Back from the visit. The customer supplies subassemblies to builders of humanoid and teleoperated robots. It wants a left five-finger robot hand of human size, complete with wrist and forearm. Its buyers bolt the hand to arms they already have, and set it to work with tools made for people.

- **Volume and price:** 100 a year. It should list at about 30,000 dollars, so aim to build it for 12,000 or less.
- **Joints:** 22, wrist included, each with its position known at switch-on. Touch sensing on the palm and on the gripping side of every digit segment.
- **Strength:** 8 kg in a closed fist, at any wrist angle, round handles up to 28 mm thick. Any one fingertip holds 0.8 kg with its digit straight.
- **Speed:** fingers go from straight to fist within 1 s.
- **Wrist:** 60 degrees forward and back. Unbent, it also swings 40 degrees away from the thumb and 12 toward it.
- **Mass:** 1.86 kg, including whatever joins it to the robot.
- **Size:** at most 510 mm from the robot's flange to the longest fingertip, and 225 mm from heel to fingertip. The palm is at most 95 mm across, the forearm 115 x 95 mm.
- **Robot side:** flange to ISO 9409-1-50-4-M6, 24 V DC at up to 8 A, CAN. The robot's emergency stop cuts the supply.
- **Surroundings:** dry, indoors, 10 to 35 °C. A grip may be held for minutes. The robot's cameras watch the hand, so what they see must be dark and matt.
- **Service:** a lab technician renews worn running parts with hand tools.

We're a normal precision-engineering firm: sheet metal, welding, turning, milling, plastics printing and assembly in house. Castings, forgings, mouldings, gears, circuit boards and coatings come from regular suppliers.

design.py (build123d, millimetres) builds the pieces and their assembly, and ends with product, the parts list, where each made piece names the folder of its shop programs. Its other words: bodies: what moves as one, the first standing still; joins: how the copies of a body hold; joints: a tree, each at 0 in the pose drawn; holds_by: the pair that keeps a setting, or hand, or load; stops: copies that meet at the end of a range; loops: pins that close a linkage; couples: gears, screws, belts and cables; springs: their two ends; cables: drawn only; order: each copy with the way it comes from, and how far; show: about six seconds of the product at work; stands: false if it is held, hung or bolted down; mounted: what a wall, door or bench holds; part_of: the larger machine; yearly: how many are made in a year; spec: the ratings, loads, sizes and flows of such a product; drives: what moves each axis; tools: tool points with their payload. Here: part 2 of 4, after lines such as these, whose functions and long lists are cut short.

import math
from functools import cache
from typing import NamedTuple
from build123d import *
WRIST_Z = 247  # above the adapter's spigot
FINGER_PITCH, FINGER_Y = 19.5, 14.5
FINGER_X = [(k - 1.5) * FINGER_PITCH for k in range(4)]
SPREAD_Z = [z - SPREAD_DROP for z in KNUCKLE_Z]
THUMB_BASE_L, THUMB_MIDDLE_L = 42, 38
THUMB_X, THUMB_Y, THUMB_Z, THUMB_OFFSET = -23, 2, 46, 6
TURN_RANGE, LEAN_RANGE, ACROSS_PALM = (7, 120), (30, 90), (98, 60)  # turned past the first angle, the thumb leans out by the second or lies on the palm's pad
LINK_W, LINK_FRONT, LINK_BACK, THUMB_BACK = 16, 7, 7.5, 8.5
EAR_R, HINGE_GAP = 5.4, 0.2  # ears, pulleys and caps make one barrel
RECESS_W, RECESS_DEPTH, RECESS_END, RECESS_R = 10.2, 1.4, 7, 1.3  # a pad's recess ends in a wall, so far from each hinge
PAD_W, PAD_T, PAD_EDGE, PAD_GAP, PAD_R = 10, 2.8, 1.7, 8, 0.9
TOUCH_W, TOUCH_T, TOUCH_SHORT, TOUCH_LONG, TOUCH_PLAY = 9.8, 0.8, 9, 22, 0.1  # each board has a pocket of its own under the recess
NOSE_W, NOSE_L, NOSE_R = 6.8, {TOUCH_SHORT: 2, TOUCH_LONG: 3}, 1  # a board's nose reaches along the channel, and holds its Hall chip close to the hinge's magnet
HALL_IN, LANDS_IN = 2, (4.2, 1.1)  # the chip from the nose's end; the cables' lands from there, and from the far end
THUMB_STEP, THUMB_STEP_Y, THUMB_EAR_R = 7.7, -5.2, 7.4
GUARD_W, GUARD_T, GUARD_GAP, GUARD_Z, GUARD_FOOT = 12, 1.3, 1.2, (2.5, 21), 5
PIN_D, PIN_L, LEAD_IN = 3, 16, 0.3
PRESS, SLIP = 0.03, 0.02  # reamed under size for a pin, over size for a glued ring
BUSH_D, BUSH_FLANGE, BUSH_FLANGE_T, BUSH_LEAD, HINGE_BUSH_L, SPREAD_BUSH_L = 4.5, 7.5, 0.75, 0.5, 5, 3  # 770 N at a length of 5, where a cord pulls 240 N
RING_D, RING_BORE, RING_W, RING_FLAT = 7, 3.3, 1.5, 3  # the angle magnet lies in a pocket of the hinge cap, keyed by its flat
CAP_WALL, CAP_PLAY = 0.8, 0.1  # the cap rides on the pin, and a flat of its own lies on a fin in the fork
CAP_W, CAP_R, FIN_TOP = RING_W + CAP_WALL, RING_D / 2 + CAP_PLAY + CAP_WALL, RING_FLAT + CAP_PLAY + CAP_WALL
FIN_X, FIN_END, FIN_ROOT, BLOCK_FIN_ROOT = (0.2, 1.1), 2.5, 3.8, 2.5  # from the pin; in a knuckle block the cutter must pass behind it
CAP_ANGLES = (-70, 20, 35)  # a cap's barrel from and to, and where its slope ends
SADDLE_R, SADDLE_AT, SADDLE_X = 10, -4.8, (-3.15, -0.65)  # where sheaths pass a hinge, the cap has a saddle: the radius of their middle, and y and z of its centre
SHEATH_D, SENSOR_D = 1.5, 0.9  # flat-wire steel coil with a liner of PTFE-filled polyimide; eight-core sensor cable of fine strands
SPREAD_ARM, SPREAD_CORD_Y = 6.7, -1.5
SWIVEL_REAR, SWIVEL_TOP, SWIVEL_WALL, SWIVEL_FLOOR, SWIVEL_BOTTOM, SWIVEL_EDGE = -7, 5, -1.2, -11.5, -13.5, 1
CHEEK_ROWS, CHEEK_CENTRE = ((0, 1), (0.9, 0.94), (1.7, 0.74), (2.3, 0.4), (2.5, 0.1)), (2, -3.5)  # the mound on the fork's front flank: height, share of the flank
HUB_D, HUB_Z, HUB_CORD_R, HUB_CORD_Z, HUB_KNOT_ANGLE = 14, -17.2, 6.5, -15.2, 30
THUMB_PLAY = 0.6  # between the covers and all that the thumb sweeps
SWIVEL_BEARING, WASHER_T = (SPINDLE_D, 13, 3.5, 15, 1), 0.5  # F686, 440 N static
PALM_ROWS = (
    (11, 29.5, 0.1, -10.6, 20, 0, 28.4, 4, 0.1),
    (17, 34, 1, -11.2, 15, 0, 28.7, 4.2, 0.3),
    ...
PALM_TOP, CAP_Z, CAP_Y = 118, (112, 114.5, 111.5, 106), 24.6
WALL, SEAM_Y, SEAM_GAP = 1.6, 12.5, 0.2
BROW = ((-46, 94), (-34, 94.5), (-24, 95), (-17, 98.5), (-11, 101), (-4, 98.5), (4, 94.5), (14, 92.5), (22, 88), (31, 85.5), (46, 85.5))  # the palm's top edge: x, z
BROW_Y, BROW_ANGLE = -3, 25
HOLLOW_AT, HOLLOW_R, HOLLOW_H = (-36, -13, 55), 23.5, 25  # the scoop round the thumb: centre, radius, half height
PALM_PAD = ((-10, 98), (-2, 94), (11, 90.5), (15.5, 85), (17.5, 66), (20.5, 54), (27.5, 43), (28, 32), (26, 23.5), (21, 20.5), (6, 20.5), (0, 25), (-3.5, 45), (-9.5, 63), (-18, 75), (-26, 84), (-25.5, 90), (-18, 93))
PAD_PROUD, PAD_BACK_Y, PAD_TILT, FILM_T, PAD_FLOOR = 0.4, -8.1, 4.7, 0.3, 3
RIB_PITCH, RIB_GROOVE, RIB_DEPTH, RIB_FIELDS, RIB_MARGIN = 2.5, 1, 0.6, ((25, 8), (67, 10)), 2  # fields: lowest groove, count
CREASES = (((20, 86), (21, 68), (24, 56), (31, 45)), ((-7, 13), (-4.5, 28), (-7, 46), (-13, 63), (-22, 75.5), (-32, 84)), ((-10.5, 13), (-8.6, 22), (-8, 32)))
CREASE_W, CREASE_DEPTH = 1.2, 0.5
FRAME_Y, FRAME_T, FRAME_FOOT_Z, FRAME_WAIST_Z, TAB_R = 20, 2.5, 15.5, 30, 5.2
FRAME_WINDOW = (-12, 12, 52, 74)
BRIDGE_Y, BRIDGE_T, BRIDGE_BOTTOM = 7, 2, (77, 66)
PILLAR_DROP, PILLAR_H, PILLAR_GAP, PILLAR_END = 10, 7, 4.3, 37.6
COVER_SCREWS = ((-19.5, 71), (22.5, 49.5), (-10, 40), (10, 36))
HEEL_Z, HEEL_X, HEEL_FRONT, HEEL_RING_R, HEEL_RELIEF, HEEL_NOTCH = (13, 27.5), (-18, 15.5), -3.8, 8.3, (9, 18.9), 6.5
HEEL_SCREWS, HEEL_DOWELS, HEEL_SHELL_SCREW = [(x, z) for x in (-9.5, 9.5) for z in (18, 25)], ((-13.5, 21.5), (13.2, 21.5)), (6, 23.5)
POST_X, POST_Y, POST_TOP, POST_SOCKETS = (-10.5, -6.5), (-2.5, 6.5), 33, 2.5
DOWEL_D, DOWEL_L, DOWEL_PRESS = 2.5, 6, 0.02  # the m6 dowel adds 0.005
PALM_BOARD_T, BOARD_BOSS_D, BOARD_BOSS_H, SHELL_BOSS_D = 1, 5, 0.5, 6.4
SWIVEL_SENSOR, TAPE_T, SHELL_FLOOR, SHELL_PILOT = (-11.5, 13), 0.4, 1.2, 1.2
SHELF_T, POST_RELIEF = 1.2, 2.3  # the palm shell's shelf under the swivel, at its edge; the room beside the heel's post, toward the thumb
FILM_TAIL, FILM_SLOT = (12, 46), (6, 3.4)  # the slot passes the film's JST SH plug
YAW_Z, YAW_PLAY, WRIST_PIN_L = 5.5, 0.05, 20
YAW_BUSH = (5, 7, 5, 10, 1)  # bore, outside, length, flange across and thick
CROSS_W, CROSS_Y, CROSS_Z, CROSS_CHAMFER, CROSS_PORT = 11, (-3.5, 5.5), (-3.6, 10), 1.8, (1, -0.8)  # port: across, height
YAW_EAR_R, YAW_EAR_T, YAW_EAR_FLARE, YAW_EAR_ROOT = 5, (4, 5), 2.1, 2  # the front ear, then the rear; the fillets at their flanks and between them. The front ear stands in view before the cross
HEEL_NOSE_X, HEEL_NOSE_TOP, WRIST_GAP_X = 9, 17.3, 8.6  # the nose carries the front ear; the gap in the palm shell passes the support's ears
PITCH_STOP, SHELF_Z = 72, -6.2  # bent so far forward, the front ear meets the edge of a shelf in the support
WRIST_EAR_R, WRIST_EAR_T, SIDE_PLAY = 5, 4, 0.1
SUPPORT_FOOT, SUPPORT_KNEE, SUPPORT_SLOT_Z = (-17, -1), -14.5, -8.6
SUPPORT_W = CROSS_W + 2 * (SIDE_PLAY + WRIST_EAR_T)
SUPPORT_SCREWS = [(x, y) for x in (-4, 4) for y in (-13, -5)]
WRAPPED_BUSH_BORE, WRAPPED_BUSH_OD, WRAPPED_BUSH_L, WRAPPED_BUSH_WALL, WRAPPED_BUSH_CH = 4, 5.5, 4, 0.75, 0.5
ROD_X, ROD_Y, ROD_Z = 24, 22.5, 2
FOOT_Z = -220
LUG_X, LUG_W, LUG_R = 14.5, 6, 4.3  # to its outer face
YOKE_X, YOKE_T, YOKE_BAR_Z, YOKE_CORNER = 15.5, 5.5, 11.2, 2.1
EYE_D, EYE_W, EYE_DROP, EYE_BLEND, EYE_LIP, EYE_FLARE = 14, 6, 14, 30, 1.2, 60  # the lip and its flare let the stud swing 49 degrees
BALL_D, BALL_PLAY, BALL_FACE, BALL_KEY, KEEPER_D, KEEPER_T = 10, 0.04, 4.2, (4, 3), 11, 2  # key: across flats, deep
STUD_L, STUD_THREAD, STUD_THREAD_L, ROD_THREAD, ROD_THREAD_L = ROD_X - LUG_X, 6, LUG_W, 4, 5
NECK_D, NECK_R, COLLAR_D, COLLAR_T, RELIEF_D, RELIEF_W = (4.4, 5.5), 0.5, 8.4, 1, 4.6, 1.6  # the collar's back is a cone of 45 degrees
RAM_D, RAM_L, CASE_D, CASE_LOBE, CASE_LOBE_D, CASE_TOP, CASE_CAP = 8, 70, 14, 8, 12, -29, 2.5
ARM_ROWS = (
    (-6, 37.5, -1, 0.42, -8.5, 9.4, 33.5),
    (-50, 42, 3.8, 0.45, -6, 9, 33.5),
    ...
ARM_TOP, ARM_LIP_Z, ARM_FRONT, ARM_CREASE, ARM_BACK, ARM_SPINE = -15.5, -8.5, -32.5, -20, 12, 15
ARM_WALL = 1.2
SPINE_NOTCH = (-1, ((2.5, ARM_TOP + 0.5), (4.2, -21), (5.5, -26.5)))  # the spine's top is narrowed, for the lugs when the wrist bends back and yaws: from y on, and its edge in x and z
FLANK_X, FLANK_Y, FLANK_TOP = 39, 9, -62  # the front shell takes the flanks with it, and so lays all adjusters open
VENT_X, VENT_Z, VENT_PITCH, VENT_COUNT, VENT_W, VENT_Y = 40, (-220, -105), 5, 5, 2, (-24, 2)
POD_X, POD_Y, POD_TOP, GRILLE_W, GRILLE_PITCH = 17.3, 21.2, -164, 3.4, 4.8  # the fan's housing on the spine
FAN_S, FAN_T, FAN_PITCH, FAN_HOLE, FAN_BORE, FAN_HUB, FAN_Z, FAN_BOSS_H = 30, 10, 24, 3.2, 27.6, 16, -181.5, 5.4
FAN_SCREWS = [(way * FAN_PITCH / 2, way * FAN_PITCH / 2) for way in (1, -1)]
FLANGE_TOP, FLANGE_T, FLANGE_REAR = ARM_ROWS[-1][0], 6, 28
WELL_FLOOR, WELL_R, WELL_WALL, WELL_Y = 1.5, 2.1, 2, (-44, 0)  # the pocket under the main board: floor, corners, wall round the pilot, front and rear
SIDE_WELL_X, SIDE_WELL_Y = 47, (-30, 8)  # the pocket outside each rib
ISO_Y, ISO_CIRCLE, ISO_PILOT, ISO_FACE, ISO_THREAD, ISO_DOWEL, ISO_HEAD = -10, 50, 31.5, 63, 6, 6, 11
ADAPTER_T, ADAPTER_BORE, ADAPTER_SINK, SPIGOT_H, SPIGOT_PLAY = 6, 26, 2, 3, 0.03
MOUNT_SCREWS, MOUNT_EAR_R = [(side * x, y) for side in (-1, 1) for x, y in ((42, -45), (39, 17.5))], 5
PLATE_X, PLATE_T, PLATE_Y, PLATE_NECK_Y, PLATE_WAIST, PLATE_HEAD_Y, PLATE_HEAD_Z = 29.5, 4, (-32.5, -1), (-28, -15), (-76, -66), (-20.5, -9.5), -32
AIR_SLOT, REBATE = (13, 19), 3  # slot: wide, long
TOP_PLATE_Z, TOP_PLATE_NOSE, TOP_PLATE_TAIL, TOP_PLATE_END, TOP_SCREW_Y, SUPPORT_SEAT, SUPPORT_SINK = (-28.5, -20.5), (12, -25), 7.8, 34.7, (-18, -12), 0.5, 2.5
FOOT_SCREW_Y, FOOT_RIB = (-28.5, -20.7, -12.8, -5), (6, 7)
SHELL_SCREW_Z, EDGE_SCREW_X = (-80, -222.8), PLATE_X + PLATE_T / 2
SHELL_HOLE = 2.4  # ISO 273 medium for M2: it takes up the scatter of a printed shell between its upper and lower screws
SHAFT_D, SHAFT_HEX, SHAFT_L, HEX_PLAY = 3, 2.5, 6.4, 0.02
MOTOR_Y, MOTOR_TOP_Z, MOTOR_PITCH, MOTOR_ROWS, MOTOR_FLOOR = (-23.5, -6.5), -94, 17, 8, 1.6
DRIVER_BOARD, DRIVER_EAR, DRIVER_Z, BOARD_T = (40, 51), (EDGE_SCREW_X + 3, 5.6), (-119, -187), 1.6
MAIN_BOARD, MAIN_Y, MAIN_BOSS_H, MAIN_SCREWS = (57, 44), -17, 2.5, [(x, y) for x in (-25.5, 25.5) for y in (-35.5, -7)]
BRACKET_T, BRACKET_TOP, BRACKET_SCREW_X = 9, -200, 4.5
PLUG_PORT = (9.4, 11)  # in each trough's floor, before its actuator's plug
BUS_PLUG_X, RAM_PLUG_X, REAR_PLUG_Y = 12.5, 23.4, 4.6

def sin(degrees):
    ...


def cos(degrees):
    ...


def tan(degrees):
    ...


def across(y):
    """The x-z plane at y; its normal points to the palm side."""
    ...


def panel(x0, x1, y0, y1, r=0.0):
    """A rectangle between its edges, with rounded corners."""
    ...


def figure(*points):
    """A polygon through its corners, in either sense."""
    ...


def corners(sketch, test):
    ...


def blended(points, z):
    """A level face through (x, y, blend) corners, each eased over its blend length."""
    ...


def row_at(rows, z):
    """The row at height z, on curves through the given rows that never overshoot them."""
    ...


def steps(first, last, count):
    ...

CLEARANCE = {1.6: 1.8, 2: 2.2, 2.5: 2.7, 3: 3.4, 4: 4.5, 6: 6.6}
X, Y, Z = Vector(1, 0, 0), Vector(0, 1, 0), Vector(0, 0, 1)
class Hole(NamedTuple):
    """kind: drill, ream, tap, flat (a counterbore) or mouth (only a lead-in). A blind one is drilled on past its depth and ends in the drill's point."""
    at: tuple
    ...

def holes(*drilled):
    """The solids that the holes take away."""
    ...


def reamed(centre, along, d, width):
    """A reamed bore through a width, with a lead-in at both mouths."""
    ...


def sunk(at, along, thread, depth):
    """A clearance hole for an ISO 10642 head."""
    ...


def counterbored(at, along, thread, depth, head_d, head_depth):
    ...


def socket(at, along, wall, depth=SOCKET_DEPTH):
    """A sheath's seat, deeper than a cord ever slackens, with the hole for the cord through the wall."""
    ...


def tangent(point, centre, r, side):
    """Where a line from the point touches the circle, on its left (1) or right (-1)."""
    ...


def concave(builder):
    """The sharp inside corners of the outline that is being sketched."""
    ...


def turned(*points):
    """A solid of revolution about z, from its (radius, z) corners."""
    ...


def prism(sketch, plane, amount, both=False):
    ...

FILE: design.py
def hinge_cap(saddle):
    """Carries the angle magnet on the hinge's pin, and closes the barrel on the palm side. Its slope clears the cables of the bent joint, and the sensor cable rides on its hub."""
    (first, last, slope), half = CAP_ANGLES, CAP_W / 2
    end, step = SADDLE_X if saddle else (-half, -half)
    at = lambda r, angle: Vector(-r * cos(angle), r * sin(angle))
    beyond = 2 * at(EAR_R, last) - at(CAP_R, slope)
    with BuildPart() as part:
        with BuildSketch(Plane.YZ.offset(end)):
            Circle(EAR_R)
        extrude(amount=half - end)
        with BuildSketch(Plane.YZ.offset(step)):  # the sensor cable's groove
            Circle(EAR_R + 0.2)
            add(figure(*((p.X, p.Y) for p in (at(0, 0), at(CAP_R, slope), beyond, at(2 * EAR_R, 0), at(2 * EAR_R, first)))), mode=Mode.SUBTRACT)
            Circle(CAP_R, mode=Mode.SUBTRACT)
        extrude(amount=FIN_X[0] - step, mode=Mode.SUBTRACT)
        with BuildSketch(Plane.YZ.offset(half)):  # the flat that lies on the fin, and a horn behind the fin's end
            add(panel(FIN_TOP, 2 * EAR_R, -EAR_R, FIN_END + CAP_PLAY))
        extrude(amount=FIN_X[0] - CAP_PLAY - half, mode=Mode.SUBTRACT)
        if saddle:
            with BuildSketch(Plane.YZ.offset(step)):
                Circle(2 * EAR_R)
                with Locations((SADDLE_AT, SADDLE_AT)):
                    Circle(SADDLE_R - SHEATH_D / 2, mode=Mode.SUBTRACT)
            extrude(amount=end - step, mode=Mode.SUBTRACT)
        with BuildSketch(Plane.YZ.offset(half)):
            Circle(RING_D / 2 + CAP_PLAY)
            add(panel(-EAR_R, RING_FLAT + CAP_PLAY, -EAR_R, EAR_R), mode=Mode.INTERSECT)
        extrude(amount=-RING_W, mode=Mode.SUBTRACT)
        Cylinder((PIN_D + CAP_PLAY) / 2, LINK_W, rotation=(0, 90, 0), mode=Mode.SUBTRACT)
    return part.part


def make_narrow_hinge_cap():
    return hinge_cap(False)


def make_wide_hinge_cap():
    return hinge_cap(True)


def touch_places(length):
    """Along a touch board, from its middle: the nose's end, the Hall chip, the near lands and the far lands."""
    end = -length / 2 - NOSE_L[length]
    return end, end + HALL_IN, end + LANDS_IN[0], length / 2 - LANDS_IN[1]


def touch_board(length, thickness=TOUCH_T):
    """Its nose looks along -y, and its shoulders slope past the corners of its pocket."""
    end, shoulder = touch_places(length)[0], RECESS_R - length / 2
    right = [(NOSE_W / 2, end), (NOSE_W / 2, shoulder - (TOUCH_W - NOSE_W) / 2), (TOUCH_W / 2, shoulder), (TOUCH_W / 2, length / 2)]
    with BuildPart() as part:
        with BuildSketch() as outline:
            add(figure(*right, *((-x, y) for x, y in right[::-1])))
            fillet(corners(outline, lambda x, y: y < 0), NOSE_R)
            fillet(corners(outline, lambda x, y: y > 0), RECESS_R)
        extrude(amount=thickness)
    return part.part


def make_short_touch_board():
    return touch_board(TOUCH_SHORT)


def make_long_touch_board():
    return touch_board(TOUCH_LONG)


# ---------------------------------------------------------------- palm covers

def palm_section(z, wall, row, cap_y=None):
    """The palm's outline at one height: a crowned front, and four ridges on the back."""
    _, half, ball, front, thenar, swell, back, fall, valley = row
    pitch = FINGER_PITCH * (half + 20) / (PALM_ROWS[-1][1] + 20)
    side = half - wall

    def ridge(x, k, down=0.0):
        y = back - fall * (x / (half - 4)) ** 2 if cap_y is None else cap_y[k]
        return y - down - wall

    rear = [(side, ridge(half - 4, 3, 5 if cap_y is None else 2), 2), (side - 4, ridge(half - 4, 3), 1.5)]
    for k in (3, 2, 1):
        x = (k - 2) * pitch
        floor = min(ridge(x, k, valley), ridge(x, k - 1, valley))
        rear += [(x + 3.2 + wall / 4, ridge(x + 3.2, k), 1.5), (x, floor, 1), (x - 3.2 - wall / 4, ridge(x - 3.2, k - 1), 1.5)]
    rear += [(4 - side, ridge(half - 4, 0), 1.5), (-side, ridge(half - 4, 0, 5 if cap_y is None else 2), 2)]
    face = [(-side - ball, front + 3.5 + wall, thenar - wall / 2), (-0.15 * half, front - 0.3 + wall, 10), (0.5 * half, front + 0.6 + wall, 6),
            (0.74 * half, front + 1.5 - swell + wall, 5), (side, front + 4 + wall, 8 - wall / 2)]
    return blended(face + rear, z)


@cache
def palm_body(wall=0.0):
    """The palm's outer body, or the room that lies a wall inside it, open at the top."""
    bottom, crest = PALM_ROWS[0][0], PALM_ROWS[-1][0]
    last = PALM_ROWS[-1]
    cap_y = [last[6] - 0.8 + (CAP_Y - last[6] + 0.8) * (PALM_TOP - crest) / (z - crest) for z in CAP_Z]
    top = (PALM_TOP, last[1] - 1, last[2], last[3] + 4.5, last[4], 0.2, *last[6:8], 1)
    with BuildPart() as body:
        loft([palm_section(z, wall, row_at(PALM_ROWS, z)) for z in steps(bottom + wall, crest, 12)])
        loft([palm_section(crest, wall, last), palm_section(PALM_TOP, wall, top, cap_y)], ruled=True)
    return body.part


def under_brow(down):
    """All below the palm's scalloped top, which rises toward the fingers."""
    with BuildPart() as room:
        with BuildSketch(across(BROW_Y - 20)):
            with BuildLine():
                edge = [(x, z - down - 20 * tan(BROW_ANGLE)) for x, z in BROW]
                Spline(*edge)
                Polyline(edge[-1], (edge[-1][0], -40), (edge[0][0], -40), edge[0])
            make_face()
        extrude(amount=70, dir=(0, cos(BROW_ANGLE), sin(BROW_ANGLE)))
    return room.part


def hollow(grow=0.0):
    with BuildPart() as scoop:
        with BuildSketch(Plane.XZ):
            Ellipse(HOLLOW_R + grow, HOLLOW_H + grow)
            split(bisect_by=Plane.YZ)
        revolve(axis=Axis.Z)
    return Pos(HOLLOW_AT) * Rot(0, 0, 220) * scoop.part


def finger_room():
    """Where the knuckle blocks leave the palm and swing."""
    half = FINGER_X[-1] + LINK_W / 2 + 2.2
    plan = figure((-half, 84), (half, 76), (half, SPREAD_Z[3] + 6), (50, SPREAD_Z[3] + 6), (50, 130), (-50, 130), (-50, SPREAD_Z[0] + 6), (-half, SPREAD_Z[0] + 6))
    return prism(plan, across(FINGER_Y + LINK_BACK + 0.9), LINK_BACK + LINK_FRONT + 2.1)


@cache
def pad_outline(grow=0.0):
    with BuildSketch() as outline:
        with BuildLine():
            centre = [Vector(p) for p in PALM_PAD]
            normals = [(b - a).normalized().cross(Vector(0, 0, -1)) for a, b in zip(centre[-1:] + centre, centre[1:] + centre[:1])]
            Spline(*(p + n * grow for p, n in zip(centre, normals)), periodic=True)
        make_face()
    return outline.sketch


PAD_PLANE = Plane((0, PAD_BACK_Y, 0), x_dir=(1, 0, 0), z_dir=(0, -cos(PAD_TILT), sin(PAD_TILT)))


def pad_prism(grow, behind=0.0):
    return prism(pad_outline(grow), PAD_PLANE.offset(-behind), 15)


def crease_strip(points):
    with BuildSketch() as strip:
        with BuildLine():
            one, other = ([(x + side * CREASE_W / 2, z + side * CREASE_W / 4) for x, z in points] for side in (1, -1))
            Spline(*one)
            Spline(*other)
            Line(one[0], other[0])
            Line(one[-1], other[-1])
        make_face()
    return strip.sketch


def cap_outline():
    """The four knuckle caps from behind."""
    top = [(x + side * (FINGER_PITCH / 2 - 3), z) for x, z in zip(FINGER_X, CAP_Z) for side in (-1, 1)]
    dips = [((a + b) / 2, min(u, v) - 0.8) for a, b, u, v in zip(FINGER_X, FINGER_X[1:], CAP_Z, CAP_Z[1:])]
    return figure((-45, 0), (-45, CAP_Z[0] - 9), *sorted(top + dips), (45, CAP_Z[3] - 9), (45, 0))


def thumb_sweep(grow=0.0):
    """What the thumb's first link, with its pad and guard, sweeps as it turns and leans."""
    play, far = THUMB_PLAY + grow, THUMB_BASE_L
    front, floor = LINK_FRONT + PAD_T - RECESS_DEPTH + play, -THUMB_BACK - GUARD_GAP - GUARD_T - play
    leaning = lambda lean, along: (THUMB_OFFSET - front * cos(lean) + along * sin(lean), front * sin(lean) + along * cos(lean))
    with BuildPart() as room:
        for first, last, lean in ((TURN_RANGE[0], ACROSS_PALM[0], LEAN_RANGE[0]), (ACROSS_PALM[0], TURN_RANGE[1], ACROSS_PALM[1])):
            near, end = leaning(lean, THUMB_STEP), leaning(lean, far)
            fan = figure((near[0], floor), (far, floor), (far, end[1]), end, near)
            with BuildSketch(Plane.YZ.rotated((0, 0, 90 + first))):
                add(fan)
            revolve(axis=Axis.Z, revolution_arc=last - first)
            for turn, way in ((first, 1), (last, -1))[first > TURN_RANGE[0]:]:
                with BuildSketch(Plane.YZ.rotated((0, 0, 90 + turn))):
                    add(fan)
                extrude(amount=way * (LINK_W / 2 + play))
    return Pos(THUMB_X, THUMB_Y, THUMB_Z) * room.part


def swivel_room():
    """What the swivel sweeps."""
    reach = math.hypot(THUMB_OFFSET + THUMB_EAR_R, LINK_W / 2) + THUMB_PLAY
    rear = math.hypot(SWIVEL_REAR, LINK_W / 2) + THUMB_PLAY
    fork = turned((0, SWIVEL_BOTTOM - THUMB_PLAY), (rear + 0.6, SWIVEL_BOTTOM - THUMB_PLAY), (reach, -4), (reach, THUMB_EAR_R + THUMB_PLAY), (0, THUMB_EAR_R + THUMB_PLAY))
    side, last = LINK_W / 2 + CHEEK_ROWS[-1][0], Rot(0, 0, 90 + TURN_RANGE[1])
    with BuildPart() as room:
        add(fork)
        with BuildSketch(Plane.XY.offset(SWIVEL_BOTTOM - 1)):
            add(figure((0, 0), *(tuple((last * Pos(-side, y)).position)[:2] for y in (0, 20)), (-20, -20), (-20, 12), (0, 12)))
        extrude(amount=30, mode=Mode.INTERSECT)
        add(turned((0, SWIVEL_BOTTOM - 0.4), (rear, SWIVEL_BOTTOM - 0.4), (rear, THUMB_EAR_R + 0.5), (0, THUMB_EAR_R + 0.5)))
        add(turned((0, HUB_Z - 2), (HUB_D / 2 + 0.9, HUB_Z - 2), (HUB_D / 2 + 0.9, 0), (0, 0)))
    return Pos(THUMB_X, THUMB_Y, THUMB_Z) * room.part


def back_cover_side(gap):
    """What belongs to the back cover: all behind the seam, and the scoop behind the thumb."""
    with BuildPart() as room:
        with BuildSketch(across(SEAM_Y + gap)):
            add(panel(-60, 60, 0, 130))
        extrude(amount=-30)
        with BuildSketch(across(THUMB_Y + gap)):
            add(panel(-60, THUMB_X + 7.5 - gap, THUMB_Z + SWIVEL_BOTTOM - 1 + gap, HOLLOW_AT[2] + 18 - gap))
        extrude(amount=-30)
    return room.part


@cache
def palm_skin():
    """Both covers as one hollow body, with the thumb's scoop and the openings for fingers, thumb and wrist."""
    with BuildPart() as room:
        add(palm_body(WALL))
        add(hollow(WALL), mode=Mode.SUBTRACT)
        add(thumb_sweep(WALL), mode=Mode.SUBTRACT)
    with BuildPart() as skin:
        add(palm_body())
        add(hollow(), mode=Mode.SUBTRACT)
        add(thumb_sweep(), mode=Mode.SUBTRACT)
        add(room.part, mode=Mode.SUBTRACT)
        add(swivel_room(), mode=Mode.SUBTRACT)
        with BuildSketch(Plane.XY.offset(PALM_ROWS[0][0] - 1)):
            add(panel(-WRIST_GAP_X, WRIST_GAP_X, YAW_EAR_Y[0][0] - 0.3, FRAME_Y, 1))
            add(panel(-YOKE_X - 2.3, YOKE_X + 2.3, SEAM_Y - 1, FRAME_Y + YOKE_T + 0.3, 0.3))
        extrude(amount=HEEL_Z[0] - PALM_ROWS[0][0] + 0.9, mode=Mode.SUBTRACT)
    return skin.part


def shell_screws():
    """Where the palm shell's two screws meet metal, under the pad."""
    return (HEEL_SHELL_SCREW[0], HEEL_FRONT + SHELL_PILOT, HEEL_SHELL_SCREW[1]), (0, BRIDGE_Y, pillars()[2][2] - PILLAR_H / 2)


def make_palm_shell():
    with BuildPart() as lid:
        add(palm_body(WALL / 2))
        add(under_brow(WALL), mode=Mode.SUBTRACT)
    with BuildPart() as bed:
        add(pad_prism(1.4, FILM_T + PAD_FLOOR))
        add(palm_body(WALL / 2), mode=Mode.INTERSECT)
        add(thumb_sweep(WALL / 2), mode=Mode.SUBTRACT)
    with BuildPart() as creases:
        with BuildSketch(across(2)):
            for points in CREASES:
                add(crease_strip(points))
        extrude(amount=20)
        add(Pos(0, CREASE_DEPTH, 0) * palm_body(), mode=Mode.SUBTRACT)
    with BuildPart() as part:
        add(palm_skin())
        add(lid.part)
        add(back_cover_side(-SEAM_GAP / 2), mode=Mode.SUBTRACT)
        add(under_brow(0), mode=Mode.INTERSECT)
        shelf = part.faces().filter_by(Plane.XY).filter_by(lambda face: abs(face.center().Z - (THUMB_Z + SWIVEL_BOTTOM - THUMB_PLAY)) < 0.01)
        extrude(shelf, amount=SHELF_T, dir=-Z)  # backs the scoop's wall where the swivel's room cuts it aslant
        add(bed.part)
        add(creases.part, mode=Mode.SUBTRACT)
        with BuildSketch(across(HEEL_FRONT - 0.2)):  # clears the heel block
            add(panel(HEEL_X[0], HEEL_X[1] + 0.3, HEEL_Z[0], HEEL_Z[1] + 0.3))
            add(panel(POST_X[0] - POST_RELIEF, POST_X[1] + 0.3, HEEL_Z[0], POST_TOP + 0.3))
        extrude(amount=-8, mode=Mode.SUBTRACT)
        add(finger_room(), mode=Mode.SUBTRACT)
        for at in shell_screws():
            with BuildSketch(Plane(at, z_dir=-Y)):
                Circle(SHELL_BOSS_D / 2)
            extrude(amount=at[1] - PAD_BACK_Y - at[2] * tan(PAD_TILT))
        add(pad_prism(0.3, FILM_T), mode=Mode.SUBTRACT)
        with BuildSketch(across(BRIDGE_Y - 0.3)):  # the bridge's corner stands in the scoop's wall
            add(panel(-PILLAR_END - 0.3, FINGER_X[0], BRIDGE_BOTTOM[0] - 0.3, pillars()[0][2]))
        extrude(amount=-8, mode=Mode.SUBTRACT)
        for x, y, z in shell_screws():
            add(holes(Hole((x, y + 1, z), -Y, CLEARANCE[2], 15), Hole((x, y - SHELL_FLOOR, z), -Y, 4.4, 15, "flat")), mode=Mode.SUBTRACT)
        with BuildSketch(across(2)):
            with Locations(FILM_TAIL):
                RectangleRounded(*FILM_SLOT, 0.5)
        extrude(amount=12, mode=Mode.SUBTRACT)
    return part.part


def make_back_cover():
    with BuildPart() as bosses:
        with BuildSketch(across(FRAME_Y + FRAME_T)):
            with Locations(*COVER_SCREWS):
                Circle(3.2)
        extrude(amount=-10)
        add(palm_body(WALL / 2), mode=Mode.INTERSECT)
    with BuildPart() as part:
        add(palm_skin())
        add(back_cover_side(SEAM_GAP / 2), mode=Mode.INTERSECT)
        with BuildSketch(across(0)):
            add(cap_outline())
        extrude(amount=-40, mode=Mode.INTERSECT)
        add(finger_room(), mode=Mode.SUBTRACT)
        add(bosses.part)
        add(holes(*(Hole((x, FRAME_Y + FRAME_T, z), Y, 3, 3.6, "flat") for x, z in COVER_SCREWS)), mode=Mode.SUBTRACT)
    return part.part


def make_palm_pad():
    """The ribbed rubber pad; it lies on z = 0."""
    face = lambda proud: PAD_PLANE.location.inverse() * Pos(0, -proud, 0) * palm_body()
    with BuildPart() as grooves:
        with BuildSketch():
            for first, count in RIB_FIELDS:
                for k in range(count):
                    add(panel(-50, 50, first + k * RIB_PITCH - RIB_GROOVE / 2, first + k * RIB_PITCH + RIB_GROOVE / 2))
            add(pad_outline(-RIB_MARGIN), mode=Mode.INTERSECT)
        extrude(amount=15)
        add(face(PAD_PROUD - RIB_DEPTH), mode=Mode.SUBTRACT)
    with BuildPart() as part:
        with BuildSketch():
            add(pad_outline())
        extrude(amount=15)
        add(face(PAD_PROUD), mode=Mode.INTERSECT)
        add(grooves.part, mode=Mode.SUBTRACT)
    return part.part


def make_palm_film():
    """Its holes leave the shell's screws free once the pad is peeled back."""
    with BuildPart() as part:
        with BuildSketch():
            add(pad_outline(-0.5))
            with Locations(*((x, z / cos(PAD_TILT)) for x, _, z in shell_screws())):
                Circle(2.3, mode=Mode.SUBTRACT)
        extrude(amount=-FILM_T)
    return part.part


# ---------------------------------------------------------------- palm frame

def pillars():
    """The bridge's pillars beside the fingers, as (x from, x to, top); the spread sheaths end in them."""
    edges = [-PILLAR_END, *(x + side * PILLAR_GAP for x in FINGER_X for side in (-1, 1)), PILLAR_END]
    tops = [min(SPREAD_Z[max(k - 1, 0):k + 1]) - PILLAR_DROP for k in range(5)]
    return [(edges[2 * k], edges[2 * k + 1], tops[k]) for k in range(5)]


def pillar_centres():
    return [((x0 + x1) / 2, top - PILLAR_H / 2) for x0, x1, top in pillars()]


def knuckle_plate(*lower):
    """A plate's outline with a tab round each spread axis; lower: its corners under the pillars, from left to right."""
    left, right = pillars()[0][2], pillars()[-1][2]
    shoulders = [((a + b) / 2, min(u, v) - 6) for a, b, u, v in zip(FINGER_X, FINGER_X[1:], SPREAD_Z, SPREAD_Z[1:])]
    with BuildSketch() as outline:
        add(figure(*lower, (PILLAR_END, right), (FINGER_X[3], right), (FINGER_X[3], shoulders[2][1]), (FINGER_X[2], shoulders[2][1]), (FINGER_X[2], shoulders[1][1]),
                   (FINGER_X[1], shoulders[1][1]), (FINGER_X[1], shoulders[0][1]), (FINGER_X[0], shoulders[0][1]), (FINGER_X[0], left), (-PILLAR_END, left)))
        for x, z in zip(FINGER_X, SPREAD_Z):
            add(panel(x - TAB_R, x + TAB_R, z - PILLAR_DROP - PILLAR_H, z))
            with Locations((x, z)):
                Circle(TAB_R)
    return outline.sketch


def frame_outline():
    left = [(-PILLAR_END, pillars()[0][2] - PILLAR_H), (-32, 60), (HEEL_X[0], FRAME_WAIST_Z), (HEEL_X[0], FRAME_FOOT_Z)]
    right = [(HEEL_X[1], FRAME_FOOT_Z), (HEEL_X[1], FRAME_WAIST_Z), (32, 56), (PILLAR_END, pillars()[-1][2] - PILLAR_H)]
    with BuildSketch() as outline:
        add(knuckle_plate(*left, *right))
        fillet(concave(outline), 2.1)
    return outline.sketch


def frame_holes():
    centres = pillar_centres()
    return [
        *(Hole((x, FRAME_Y, z), Y, BUSH_D, FRAME_T, "ream", lead=LEAD_IN) for x, z in zip(FINGER_X, SPREAD_Z)),
        *(Hole((x, FRAME_Y, z), Y, DOWEL_D + SLIP, FRAME_T, "ream") for x, z in (centres[0], centres[4], *HEEL_DOWELS)),
        *(Hole((x, FRAME_Y, z), Y, CLEARANCE[3], FRAME_T) for x, z in HEEL_SCREWS),
        *(sunk((x, FRAME_Y, z), Y, 2, FRAME_T) for x, z in COVER_SCREWS),
        *(sunk((x, FRAME_Y + FRAME_T, z), -Y, 2.5, FRAME_T) for x, z in centres[1:4]),
    ]


def make_palm_frame():
    with BuildPart() as part:
        with BuildSketch(across(FRAME_Y)):
            add(frame_outline())
            add(panel(*FRAME_WINDOW, 4), mode=Mode.SUBTRACT)
        extrude(amount=-FRAME_T)
        add(holes(*frame_holes()), mode=Mode.SUBTRACT)
    return part.part


def yoke_profile():
    """The yoke from the side: a boss for the stud, a neck, and a lap behind the palm frame."""
    back, lap, step, top = FRAME_Y + YOKE_T, FRAME_Y + FRAME_T, FRAME_FOOT_Z - 0.1, HEEL_Z[1] + 1.5
    with BuildSketch() as profile:
        add(figure((FRAME_Y, ROD_Z), (back, ROD_Z), (back, top), (lap, top), (lap, step), (FRAME_Y, step)))
        with Locations((ROD_Y, ROD_Z)):
            Circle(LUG_R)
        fillet(corners(profile, lambda x, y: ROD_Z < y < ROD_Z + LUG_R), YOKE_CORNER)
    return profile.sketch


def yoke_holes():
    lap = YOKE_T - FRAME_T
    return [*(sunk((x, FRAME_Y + YOKE_T, z), -Y, 3, lap) for x, z in HEEL_SCREWS),
            *(Hole((x, FRAME_Y + YOKE_T, z), -Y, DOWEL_D + SLIP, lap, "ream") for x, z in HEEL_DOWELS),
            *(Hole((side * LUG_X, ROD_Y, ROD_Z), -side * X, STUD_THREAD, LUG_W, "tap") for side in (1, -1))]


def make_wrist_yoke():
    """Both lugs in one piece of tempered steel: the bar between them takes the twist of the studs. 460 MPa in a neck at a ram's rating."""
    right = [(LUG_X, ROD_Z - 2 * LUG_R), (LUG_X, YOKE_BAR_Z), (YOKE_X, FRAME_FOOT_Z), (YOKE_X, 2 * HEEL_Z[1])]
    with BuildPart() as part:
        with BuildSketch(Plane.YZ):
            add(yoke_profile())
        extrude(amount=YOKE_X, both=True)
        with BuildSketch(across(ROD_Y)):
            add(figure(*right, *((-x, z) for x, z in right[::-1])))
            add(panel(LUG_W - LUG_X, LUG_X - LUG_W, -YOKE_BAR_Z, YOKE_BAR_Z, YOKE_CORNER), mode=Mode.SUBTRACT)
        extrude(amount=2 * LUG_R, both=True, mode=Mode.INTERSECT)
        add(holes(*yoke_holes()), mode=Mode.SUBTRACT)
    return part.part


def bridge_outline():
    with BuildSketch() as outline:
        add(knuckle_plate((-PILLAR_END, BRIDGE_BOTTOM[0]), (-10, BRIDGE_BOTTOM[0]), (0, BRIDGE_BOTTOM[1]), (PILLAR_END, BRIDGE_BOTTOM[1])))
        fillet(concave(outline), 2.1)
    return outline.sketch

def bridge_holes():
    centres, cord_y = pillar_centres(), FINGER_Y + SPREAD_CORD_Y
    return [
        *(Hole((x, BRIDGE_Y + BRIDGE_T, z), -Y, BUSH_D, BRIDGE_T, "ream", lead=LEAD_IN) for x, z in zip(FINGER_X, SPREAD_Z)),
        *(Hole((x, FRAME_Y, z), -Y, DOWEL_D - DOWEL_PRESS, DOWEL_L - FRAME_T + 0.2, "ream", True) for x, z in (centres[0], centres[4])),
        *(Hole((x, FRAME_Y, z), -Y, 2.5, 4.3, "tap", True) for x, z in centres[1:4]),
        *(Hole((x, BRIDGE_Y - BOARD_BOSS_H * (k != 1), z), Y, 2, 5.6, "tap", True) for k, (x, z) in enumerate(centres[1:4])),
        *(hole for k, x in enumerate(FINGER_X) for side in (-1, 1) for hole in socket((x + side * SPREAD_ARM, cord_y, pillars()[k + (side > 0)][2] - PILLAR_H), Z, PILLAR_H)),
    ]


def make_knuckle_bridge():
    with BuildPart() as part:
        with BuildSketch(across(BRIDGE_Y)):
            add(bridge_outline())
        extrude(amount=-BRIDGE_T)
        with BuildSketch(across(BRIDGE_Y)):
            for x0, x1, top in pillars():
                add(panel(x0, x1, top - PILLAR_H, top))
        extrude(amount=BRIDGE_Y - FRAME_Y)
        with BuildSketch(across(BRIDGE_Y)):
            with Locations(*pillar_centres()[1:4:2]):
                Circle(BOARD_BOSS_D / 2)
        extrude(amount=BOARD_BOSS_H)
        add(holes(*bridge_holes()), mode=Mode.SUBTRACT)
    return part.part


def palm_board_holes():
    return [(*centre, d) for centre, d in zip(pillar_centres()[1:4], (CLEARANCE[2], SHELL_BOSS_D + 0.8, CLEARANCE[2]))]


YAW_EAR_Y = [sorted(face + way * (YAW_PLAY + YAW_BUSH[4] + t) for t in (0, thick)) for face, way, thick in zip(CROSS_Y, (-1, 1), YAW_EAR_T)]  # front and rear ear, from and to
HEEL_DOWEL_L = 8


def heel_outline(nose=False):
    """The heel block from above: a ring for the thumb, a notch for the tendons, and low down a nose for the front ear."""
    with BuildSketch() as outline:
        add(figure((HEEL_X[0], FRAME_Y), (HEEL_X[0], THUMB_Y), (THUMB_X, HEEL_FRONT), (HEEL_X[1], HEEL_FRONT), (HEEL_X[1], FRAME_Y)))
        with Locations((THUMB_X, THUMB_Y)):
            Circle(HEEL_RING_R)
        if nose:
            add(panel(-HEEL_NOSE_X, HEEL_NOSE_X, YAW_EAR_Y[0][0], 0))
        add(panel(-HEEL_NOTCH, HEEL_NOTCH, YAW_EAR_Y[1][1], FRAME_Y + 10), mode=Mode.SUBTRACT)
        fillet(concave(outline), 3.1)
    return outline.sketch


def heel_holes():
    return [
        Hole((THUMB_X, THUMB_Y, HEEL_Z[1]), -Z, SWIVEL_BEARING[1] + SLIP, HEEL_Z[1] - HEEL_RELIEF[1], "ream", lead=LEAD_IN),
        Hole((THUMB_X, THUMB_Y, HEEL_RELIEF[1]), Z, SWIVEL_BEARING[1] + SLIP, LEAD_IN, "mouth", lead=LEAD_IN),
        Hole((0, YAW_EAR_Y[0][0], YAW_Z), Y, YAW_BUSH[1], YAW_EAR_Y[1][1] - YAW_EAR_Y[0][0], "ream"),
        *(Hole((x, FRAME_Y, z), -Y, 3, 7.3, "tap", True) for x, z in HEEL_SCREWS),
        *(Hole((x, FRAME_Y, z), -Y, DOWEL_D - DOWEL_PRESS, HEEL_DOWEL_L / 2 - 0.3, "ream", True) for x, z in HEEL_DOWELS),
        Hole(shell_screws()[0], Y, 2, 5.4, "tap", True),
        Hole((HEEL_SHELL_SCREW[0], HEEL_FRONT, HEEL_SHELL_SCREW[1]), Y, SHELL_BOSS_D + 0.6, SHELL_PILOT, "flat"),
        *(hole for side in (1, -1) for hole in socket((POST_X[1], THUMB_Y + side * POST_SOCKETS, THUMB_Z + HUB_CORD_Z), -X, POST_X[1] - POST_X[0])),
    ]


def yaw_fork():
    """The heel's two ears, with fillets at their roots."""
    (front, inner), (outer, rear), under = *YAW_EAR_Y, HEEL_Z[0]
    with BuildPart() as fork:
        with BuildSketch(across(rear)) as ear:
            add(panel(-HEEL_NOSE_X, HEEL_NOSE_X, under, under + 1))
            add(panel(-YAW_EAR_R, YAW_EAR_R, YAW_Z, under))
            with Locations((0, YAW_Z)):
                Circle(YAW_EAR_R)
            fillet(concave(ear), YAW_EAR_FLARE)
        extrude(amount=rear - front)
        with BuildSketch(Plane.YZ):
            add(panel(inner, outer, -under, under, YAW_EAR_ROOT))
            add(panel(front, rear, under, 2 * under))
        extrude(amount=2 * HEEL_NOSE_X, both=True, mode=Mode.SUBTRACT)
    return fork.part


def make_heel_block():
    """Under the rated load, anywhere in the wrist's field, an ear takes up to 1300 N across the pin and 900 N along it: 200 MPa at its root."""
    with BuildPart() as part:
        for nose, top in ((False, HEEL_Z[1]), (True, HEEL_NOSE_TOP)):
            with BuildSketch(Plane.XY.offset(HEEL_Z[0])):
                add(heel_outline(nose))
            extrude(amount=top - HEEL_Z[0])
        with BuildSketch(Plane.XY.offset(HEEL_RELIEF[1])):
            with Locations((THUMB_X, THUMB_Y)):
                Circle(HEEL_RELIEF[0])
        extrude(amount=-20, mode=Mode.SUBTRACT)
        with BuildSketch(Plane.XY.offset(HEEL_Z[1])):
            add(panel(*POST_X, *POST_Y))
        extrude(amount=POST_TOP - HEEL_Z[1])
        add(yaw_fork())
        add(holes(*heel_holes()), mode=Mode.SUBTRACT)
    return part.part


# ---------------------------------------------------------------- wrist

def cross_holes():
    """Both pins are pressed in. Retaining compound reaches the pitch pin through the port."""
    return [*reamed((0, 0, 0), -X, WRAPPED_BUSH_BORE - DOWEL_PRESS, CROSS_W), *reamed((0, sum(CROSS_Y) / 2, YAW_Z), -Y, YAW_BUSH[0] - DOWEL_PRESS, CROSS_Y[1] - CROSS_Y[0]),
            Hole((0, CROSS_Y[0], CROSS_PORT[1]), Y, CROSS_PORT[0], WRAPPED_BUSH_BORE / 2)]


def cross_profile():
    (front, rear), (bottom, top), cut = CROSS_Y, CROSS_Z, CROSS_CHAMFER
    return figure((rear, top), (front, top), (front, bottom + cut), (front + cut, bottom), (rear - 2 * cut, bottom), (rear, bottom + 2 * cut))


def make_wrist_cross():
    """Tempered steel. The rams' couple of up to 18 N m bears on its bores with 270 MPa, and bends the solid, hardened pins with 320 and 450 MPa."""
    with BuildPart() as part:
        with BuildSketch(Plane.YZ):
            add(cross_profile())
        extrude(amount=CROSS_W / 2, both=True)
        add(holes(*cross_holes()), mode=Mode.SUBTRACT)
    return part.part


SUPPORT_BASE = TOP_PLATE_Z[1] - SUPPORT_SEAT
SHELF_Y = (YAW_EAR_Y[0][0] - SHELF_Z * sin(PITCH_STOP)) / cos(PITCH_STOP)


def support_profile():
    front, rear = ((y, SUPPORT_KNEE) for y in SUPPORT_FOOT)
    with BuildSketch() as profile:
        add(figure((front[0], SUPPORT_BASE), (rear[0], SUPPORT_BASE), rear, tangent(rear, (0, 0), WRIST_EAR_R, -1), (0, 0), tangent(front, (0, 0), WRIST_EAR_R, 1), front))
        Circle(WRIST_EAR_R)
        fillet(corners(profile, lambda x, y: math.dist((x, y), rear) < 1e-6), 4.5)
    return profile.sketch


def support_holes():
    return [*reamed((0, 0, 0), -X, WRAPPED_BUSH_OD, SUPPORT_W), *(Hole((x, y, SUPPORT_BASE), Z, 3, 5.8, "tap", True) for x, y in SUPPORT_SCREWS)]


def make_wrist_support():
    half = CROSS_W / 2 + SIDE_PLAY
    with BuildPart() as part:
        with BuildSketch(Plane.YZ):
            add(support_profile())
        extrude(amount=SUPPORT_W / 2, both=True)
        with BuildSketch(Plane.XY.offset(SHELF_Z)):
            Rectangle(2 * half, 60)
        extrude(amount=30, mode=Mode.SUBTRACT)
        with BuildSketch(across(SHELF_Y)):
            add(panel(-half, half, SUPPORT_SLOT_Z, 30, 2.1))
        extrude(amount=-30, mode=Mode.SUBTRACT)
        add(holes(*support_holes()), mode=Mode.SUBTRACT)
    return part.part


def eye_blend():
    """(radius, z) where the cone leaves the eye's round head, and where it reaches the shank."""
    r, z = EYE_D / 2 * cos(EYE_BLEND), -EYE_D / 2 * sin(EYE_BLEND)
    return (r, z), (RAM_D / 2, z - (r - RAM_D / 2) / tan(EYE_BLEND))


def eye_thread():
    return Hole((0, 0, -EYE_DROP), Z, ROD_THREAD, ROD_THREAD_L + 1.1, "tap", True)


EYE_MOUTH = math.sqrt((BALL_D / 2) ** 2 - EYE_LIP ** 2)


def make_ball_eye():
    """Bearing bronze. No bought link swings as far as the wrist yaws. The ball's centre is the origin, its stud leaves toward -x, and the shank points down."""
    half, seat = EYE_W / 2, EYE_W / 2 - KEEPER_T
    with BuildPart() as part:
        with BuildSketch(Plane.XZ):
            with BuildLine():
                ThreePointArc((0, EYE_D / 2), (EYE_D / 2, 0), eye_blend()[0])
                Polyline(*eye_blend(), (RAM_D / 2, -EYE_DROP), (0, -EYE_DROP), (0, EYE_D / 2))
            make_face()
        revolve(axis=Axis.Z)
        Box(EYE_W, 2 * EYE_D, 3 * EYE_DROP, mode=Mode.INTERSECT)
        with BuildSketch():
            with BuildLine():
                RadiusArc((0, BALL_D / 2), (-EYE_LIP, EYE_MOUTH), -BALL_D / 2)
                Polyline((-EYE_LIP, EYE_MOUTH), (-half, EYE_MOUTH + (half - EYE_LIP) * tan(EYE_FLARE)), (-half, 0), (half, 0), (half, KEEPER_D / 2), (seat, KEEPER_D / 2), (seat, BALL_D / 2), (0, BALL_D / 2))
            make_face()
        revolve(axis=Axis.X, mode=Mode.SUBTRACT)
        add(holes(eye_thread()), mode=Mode.SUBTRACT)
    return part.part


def make_ball_keeper():
    """Pressed into the eye behind the ball, whose centre is the origin. The rods only push and pull, so it bears no load."""
    r, low, high = (KEEPER_D + PRESS) / 2, EYE_W / 2 - KEEPER_T, EYE_W / 2
    with BuildPart() as part:
        add(turned((0, low), (r - 0.1, low), (r, low + LEAD_IN), (r, high), (0, high)))
        Sphere(BALL_D / 2, mode=Mode.SUBTRACT)
    return part.part


COLLAR_BACK = COLLAR_T + (COLLAR_D - NECK_D[1]) / 2 - STUD_L  # where the cone meets the neck


def stud_profile():
    """Half of the stud's section, its thread toward -z."""
    r, relief, end, thread = (BALL_D - BALL_PLAY) / 2, -STUD_L - RELIEF_W, -STUD_L - STUD_THREAD_L, STUD_THREAD / 2
    with BuildSketch() as profile:
        Circle(r)
        add(figure((0, 0), (NECK_D[0] / 2, 0), (NECK_D[0] / 2, -r), (NECK_D[1] / 2, COLLAR_BACK), (COLLAR_D / 2, COLLAR_T - STUD_L), (COLLAR_D / 2, -STUD_L), (RELIEF_D / 2, -STUD_L),
                   (RELIEF_D / 2, relief), (thread, relief), (thread, end), (0, end)))
        add(panel(0, BALL_D, end, BALL_FACE), mode=Mode.INTERSECT)
        fillet(corners(profile, lambda x, y: abs(x - NECK_D[0] / 2) < 1e-6 and -r + 0.1 < y < 0 or min(abs(2 * x - NECK_D[1]), abs(2 * x - RELIEF_D)) < 1e-6), NECK_R)
    return profile.sketch


def stud_key_hole():
    return Hole((0, 0, BALL_FACE), -Z, BALL_KEY[0], BALL_KEY[1] + 0.5, blind=True)


def make_ball_stud():
    """A hexagon socket in the ball drives it with 5.8 N m, for 6 kN of preload: 460 MPa in the relief. The collar then opens at 9.5 N m, and the ram's peak gives 8.6."""
    with BuildPart() as part:
        with BuildSketch(Plane.XZ):
            add(stud_profile())
        revolve(axis=Axis.Z)
        add(holes(stud_key_hole()), mode=Mode.SUBTRACT)
        with BuildSketch(Plane.XY.offset(BALL_FACE)):
            RegularPolygon((BALL_KEY[0] + HEX_PLAY) / 2, 6, major_radius=False)
        extrude(amount=-BALL_KEY[1], mode=Mode.SUBTRACT)
    return part.part


# ---------------------------------------------------------------- forearm

def arm_corners(z, wall):
    """An arched front, flat flanks, and a back with a trough for each wrist actuator: the right half."""
    _, half, growth, full, floor, spine, trough = row_at(ARM_ROWS, z)
    crease, nose = ARM_CREASE - growth + wall / 2, ARM_FRONT - growth - 1.2 + wall
    return [(full * half, nose, 17), (half - 1.5 - wall, crease, 3 - wall / 2), (half - wall, ARM_BACK - wall, 2 - wall / 2), (trough + wall, ARM_BACK - wall, 1),
            (trough + wall, floor - wall, 7 + wall / 2), (spine - wall, floor - wall, 6 + wall / 2), (spine - wall, ARM_SPINE - wall, 5 - wall / 2)]


@cache
def arm_body(wall=0.0):
    top, faces = ARM_TOP - wall, []
    for z in steps(FLANGE_TOP - wall, ARM_ROWS[0][0], 20):
        right = arm_corners(z, wall)
        faces.append(blended(right + [(-x, y, blend) for x, y, blend in right[::-1]], z))
    with BuildPart() as body:
        loft(faces)
        with BuildSketch(Plane.YZ) as side:
            add(figure((-60, -WRIST_Z), (40, -WRIST_Z), (40, top), (ARM_CREASE + 2, top), (ARM_FRONT, ARM_LIP_Z - wall), (-60, ARM_LIP_Z - wall)))
            fillet(corners(side, lambda x, y: -40 < x < 0), 8)
        extrude(amount=60, both=True, mode=Mode.INTERSECT)
    return body.part


def arm_screws(side):
    """Where a shell's screws meet the edges of the drive plates: side -1 is the front."""
    return [(x, PLATE_Y[side > 0], z) for x in (-EDGE_SCREW_X, EDGE_SCREW_X) for z in SHELL_SCREW_Z]


def shell_side(side):
    """What belongs to the front (-1) or the rear (1) shell."""
    gap = side * SEAM_GAP / 2
    seam = [(arm_corners(z, 0)[1][1] + 3.2 + gap, z) for z in (FLANGE_TOP - 5, -130, -90, -50, ARM_ROWS[0][0])]
    with BuildPart() as room:
        with BuildSketch(Plane.YZ):
            add(figure(*seam, (side * 70, seam[-1][1]), (side * 70, seam[0][1])))
        extrude(amount=60, both=True)
        for flank in (1, -1):
            with BuildSketch(Plane.YZ.offset(flank * (FLANK_X - gap))):
                add(panel(-45, FLANK_Y + gap, -WRIST_Z, FLANK_TOP + gap, 4 + gap))
            extrude(amount=flank * 15, mode=Mode.SUBTRACT if side > 0 else Mode.ADD)
    return room.part


FAN_SEAT = POD_Y - ARM_WALL - FAN_BOSS_H


def grille():
    with BuildSketch() as slots:
        with GridLocations(0, GRILLE_PITCH, 1, round(FAN_BORE / GRILLE_PITCH)):
            Rectangle(FAN_BORE, GRILLE_W)
        Circle(FAN_BORE / 2, mode=Mode.INTERSECT)
    return slots.sketch


def arm_skin(pod):
    """The hollow body; with a pod, it holds the fan behind a grille, and the foot bracket shuts the pod's lower end."""
    inside = POD_X - ARM_WALL
    with BuildPart() as skin:
        add(arm_body())
        if pod:
            with BuildSketch(Plane.XY.offset(FLANGE_TOP)):
                add(panel(-POD_X, POD_X, 0, POD_Y, 0.8))
            extrude(amount=POD_TOP - FLANGE_TOP)
        add(arm_body(ARM_WALL), mode=Mode.SUBTRACT)
        if pod:
            for half, top, back in ((inside, POD_TOP - ARM_WALL, FAN_SEAT), (LUG_X + 0.3, BRACKET_TOP + 0.3, POD_Y)):
                with BuildSketch(across(back)):
                    add(panel(-half, half, FLANGE_TOP, top))
                extrude(amount=POD_Y + 1, mode=Mode.SUBTRACT)
            with BuildSketch(Plane.YZ):  # for the collars of the foot's studs
                with Locations((ROD_Y, FOOT_Z)):
                    Circle(COLLAR_D / 2 + 0.5)
            extrude(amount=POD_X + 1, both=True, mode=Mode.SUBTRACT)
            with BuildSketch(Plane((0, FAN_SEAT, FAN_Z), x_dir=X, z_dir=Y)):
                add(grille())
            extrude(amount=POD_Y, mode=Mode.SUBTRACT)
            add(holes(Hole((0, FAN_SEAT, FAN_Z), Y, FAN_BORE, FAN_BOSS_H), *(Hole((x, FAN_SEAT, FAN_Z - y), Y, 2.2, POD_Y) for x, y in FAN_SCREWS)), mode=Mode.SUBTRACT)
    return skin.part


def arm_shell(side):
    with BuildPart() as bosses:
        for at in arm_screws(side):
            with BuildSketch(Plane(at, z_dir=side * Y)):
                Circle(SHELL_BOSS_D / 2)
            extrude(amount=15)
        add(arm_body(ARM_WALL / 2), mode=Mode.INTERSECT)
    with BuildPart() as part:
        add(arm_skin(side > 0))
        add(shell_side(side), mode=Mode.INTERSECT)
        add(bosses.part)
        for x, y, z in arm_screws(side):
            add(holes(Hole((x, y, z), side * Y, SHELL_HOLE, 20), Hole((x, y + side * SHELL_FLOOR, z), side * Y, 4.4, 20, "flat")), mode=Mode.SUBTRACT)
        with BuildSketch(Plane.XY.offset(SUPPORT_BASE - 0.3)):  # for the wrist support and the tendons
            add(panel(-SUPPORT_W / 2 - 0.3, SUPPORT_W / 2 + 0.3, SUPPORT_FOOT[0] - 2.5 * side - 2.8, SUPPORT_FOOT[1] + 0.5))
            add(panel(-SUPPORT_W / 2 - 0.3, SUPPORT_W / 2 + 0.3, SUPPORT_FOOT[1], ARM_SPINE - ARM_WALL - 0.2))
        extrude(amount=8, mode=Mode.SUBTRACT)
        if side > 0:
            with BuildSketch(Plane.XY.offset(TOP_PLATE_Z[0] - 0.3)):  # for the top plate's tail
                add(panel(-TOP_PLATE_TAIL - 0.3, TOP_PLATE_TAIL + 0.3, PLATE_HEAD_Y[1], SUPPORT_FOOT[1] + 0.5))
            extrude(amount=10, mode=Mode.SUBTRACT)
        for flank in (1, -1):
            if side < 0:
                with BuildSketch(Plane.YZ.offset(flank * VENT_X)):
                    for first in VENT_Z:
                        for k in range(VENT_COUNT):
                            add(panel(*VENT_Y, first + k * VENT_PITCH, first + k * VENT_PITCH + VENT_W, 0.9))
                extrude(amount=flank * 15, mode=Mode.SUBTRACT)
            else:
                with BuildSketch(across(0)):
                    with Locations((flank * RAM_PLUG_X, FLANGE_TOP)):
                        RectangleRounded(PLUG_PORT[0], 2 * PLUG_PORT[1], 2)
                extrude(amount=-20, mode=Mode.SUBTRACT)
                front, edge = SPINE_NOTCH
                with BuildSketch(across(front)):
                    add(figure(*((flank * x, z) for x, z in (*edge, (LUG_X, edge[-1][1]), (LUG_X, edge[0][1])))))
                extrude(amount=-30, mode=Mode.SUBTRACT)
    return part.part


def make_front_shell():
    return arm_shell(-1)


def make_rear_shell():
    return arm_shell(1)


def mount_arms():
    """From the robot's axis to each of the four screws that hold the hand on its adapter."""
    with BuildSketch() as arms:
        for x, y in MOUNT_SCREWS:
            with Locations((x / 2, (y + ISO_Y) / 2)):
                SlotCenterToCenter(math.hypot(x, y - ISO_Y), 2 * MOUNT_EAR_R, rotation=math.degrees(math.atan2(y - ISO_Y, x)))
    return arms.sketch


def iso_screws():
    return [(ISO_CIRCLE / 2 * cos(a), ISO_Y + ISO_CIRCLE / 2 * sin(a)) for a in range(45, 360, 90)]


FLANGE_FACE = FLANGE_TOP - FLANGE_T


def flange_outline():
    (nose_x, nose, _), (crease_x, crease, _), (half, _, _) = arm_corners(FLANGE_TOP, 0)[:3]
    right = [(nose_x, nose - 0.3), (crease_x + 0.3, crease), (half + 0.3, ARM_BACK + 0.5), (half - 4.5, ROD_Y), (POD_X + 1, FLANGE_REAR)]
    with BuildSketch() as outline:
        add(figure(*right, *((-x, y) for x, y in right[::-1])))
        fillet(corners(outline, lambda x, y: True), 4)
        add(mount_arms())
        fillet(concave(outline), 3.1)
    return outline.sketch


def flange_ribs():
    return [panel(*sorted((side * (PLATE_X + PLATE_T), side * (PLATE_X + PLATE_T + FOOT_RIB[0]))), *PLATE_Y) for side in (1, -1)]


def flange_wells():
    """A cross between the main board's bosses, and a pocket outside each rib. The band under the foot bracket and the beams from ear to ear stay solid."""
    (_, front), *_, (x, rear) = MAIN_SCREWS
    land = BOARD_BOSS_D / 2 + 0.5
    with BuildSketch() as wells:
        add(panel(land - x, x - land, *WELL_Y))
        add(panel(-PLATE_X, PLATE_X, front + land, rear - land))
        with Locations((0, ISO_Y)):
            Circle(ISO_PILOT / 2 + WELL_WALL, mode=Mode.SUBTRACT)
        for side in (1, -1):
            add(panel(*sorted((side * (PLATE_X + PLATE_T + FOOT_RIB[0]), side * SIDE_WELL_X)), *SIDE_WELL_Y))
        fillet(wells.vertices(), WELL_R)
    return wells.sketch


def flange_holes():
    return [
        *(Hole((x, y, FLANGE_FACE), Z, ISO_HEAD, FLANGE_T) for x, y in iso_screws()),
        *(Hole((x, y, FLANGE_FACE), Z, CLEARANCE[4], FLANGE_T) for x, y in MOUNT_SCREWS),
        *(hole for x in (-BRACKET_SCREW_X, BRACKET_SCREW_X) for hole in counterbored((x, ROD_Y, FLANGE_FACE), Z, 3, FLANGE_T, 6.2, 3.2)),
        *(Hole((x, y, FLANGE_TOP + MAIN_BOSS_H), -Z, 2, 5.2, "tap", True) for x, y in MAIN_SCREWS),
        *(Hole((side * (PLATE_X + PLATE_T + FOOT_RIB[0]), y, FLANGE_TOP + FOOT_RIB[1] / 2), -side * X, CLEARANCE[3], FOOT_RIB[0]) for side in (1, -1) for y in FOOT_SCREW_Y),
    ]


def make_arm_flange():
    """The heads of the adapter's screws stand in its four wide holes."""
    with BuildPart() as part:
        with BuildSketch(Plane.XY.offset(FLANGE_FACE)):
            add(flange_outline())
        extrude(amount=FLANGE_T)
        with BuildSketch(Plane.XY.offset(FLANGE_TOP)):
            add(flange_wells())
        extrude(amount=WELL_FLOOR - FLANGE_T, mode=Mode.SUBTRACT)
        with BuildSketch(Plane.XY.offset(FLANGE_TOP)):
            add(flange_ribs())
        extrude(amount=FOOT_RIB[1])
        with BuildSketch(Plane.XY.offset(FLANGE_TOP)):
            with Locations(*MAIN_SCREWS):
                Circle(BOARD_BOSS_D / 2)
        extrude(amount=MAIN_BOSS_H)
        add(holes(Hole((0, ISO_Y, FLANGE_FACE), Z, ISO_PILOT, FLANGE_T, "flat", lead=LEAD_IN), *flange_holes()), mode=Mode.SUBTRACT)
    return part.part


def adapter_holes():
    return [*(hole for x, y in iso_screws() for hole in counterbored((x, y, FLANGE_FACE), -Z, ISO_THREAD, ADAPTER_T, ISO_HEAD, ADAPTER_SINK)),
            *(Hole((x, y, FLANGE_FACE), -Z, 4, ADAPTER_T, "tap") for x, y in MOUNT_SCREWS),
            Hole((0, ISO_Y - ISO_CIRCLE / 2, FLANGE_FACE - ADAPTER_T), Z, ISO_DOWEL, ADAPTER_T, "ream", lead=LEAD_IN)]


def make_arm_adapter():
    """One spigot centres it on the robot, the other centres the hand."""
    r, bore, low, high = (ISO_PILOT - SPIGOT_PLAY) / 2, ADAPTER_BORE / 2, FLANGE_FACE - ADAPTER_T - SPIGOT_H, FLANGE_FACE + SPIGOT_H
    with BuildPart() as part:
        with BuildSketch(Plane.XY.offset(FLANGE_FACE)) as outline:
            add(mount_arms())
            with Locations((0, ISO_Y)):
                Circle(ISO_FACE / 2)
            fillet(concave(outline), 6.5)
        extrude(amount=-ADAPTER_T)
        with Locations((0, ISO_Y, 0)):
            add(turned((0, low), (r - LEAD_IN, low), (r, low + LEAD_IN), (r, high - LEAD_IN), (r - LEAD_IN, high), (0, high)))
        add(holes(Hole((0, ISO_Y, low), Z, 2 * bore, high - low), *adapter_holes()), mode=Mode.SUBTRACT)
    return part.part


def motor_places(side):
    """(y, z) of the eight motors on the right (1) or left (-1) plate; the two sets of rows lie between each other."""
    return [(y, MOTOR_TOP_Z - row * MOTOR_PITCH) for row in range(side < 0, MOTOR_ROWS, 2) for y in MOTOR_Y]


def driver_screws():
    return [(x, z + way * (DRIVER_BOARD[1] - DRIVER_EAR[1]) / 2) for z in DRIVER_Z for way in (1, -1) for x in (-EDGE_SCREW_X, EDGE_SCREW_X)]


PLATE_TOP = TOP_PLATE_Z[0] + REBATE


def plate_outline():
    (front, rear), (neck_front, neck_rear), (head_front, head_rear), (low, high) = PLATE_Y, PLATE_NECK_Y, PLATE_HEAD_Y, PLATE_WAIST
    with BuildSketch() as outline:
        add(figure((front, FLANGE_TOP), (rear, FLANGE_TOP), (rear, low), (neck_rear, high - 2), (head_rear, PLATE_HEAD_Z), (head_rear, PLATE_TOP),
                   (head_front, PLATE_TOP), (head_front, PLATE_HEAD_Z), (neck_front, high), (front, low)))
        fillet(corners(outline, lambda x, y: x == neck_rear), 4.5)
    return outline.sketch
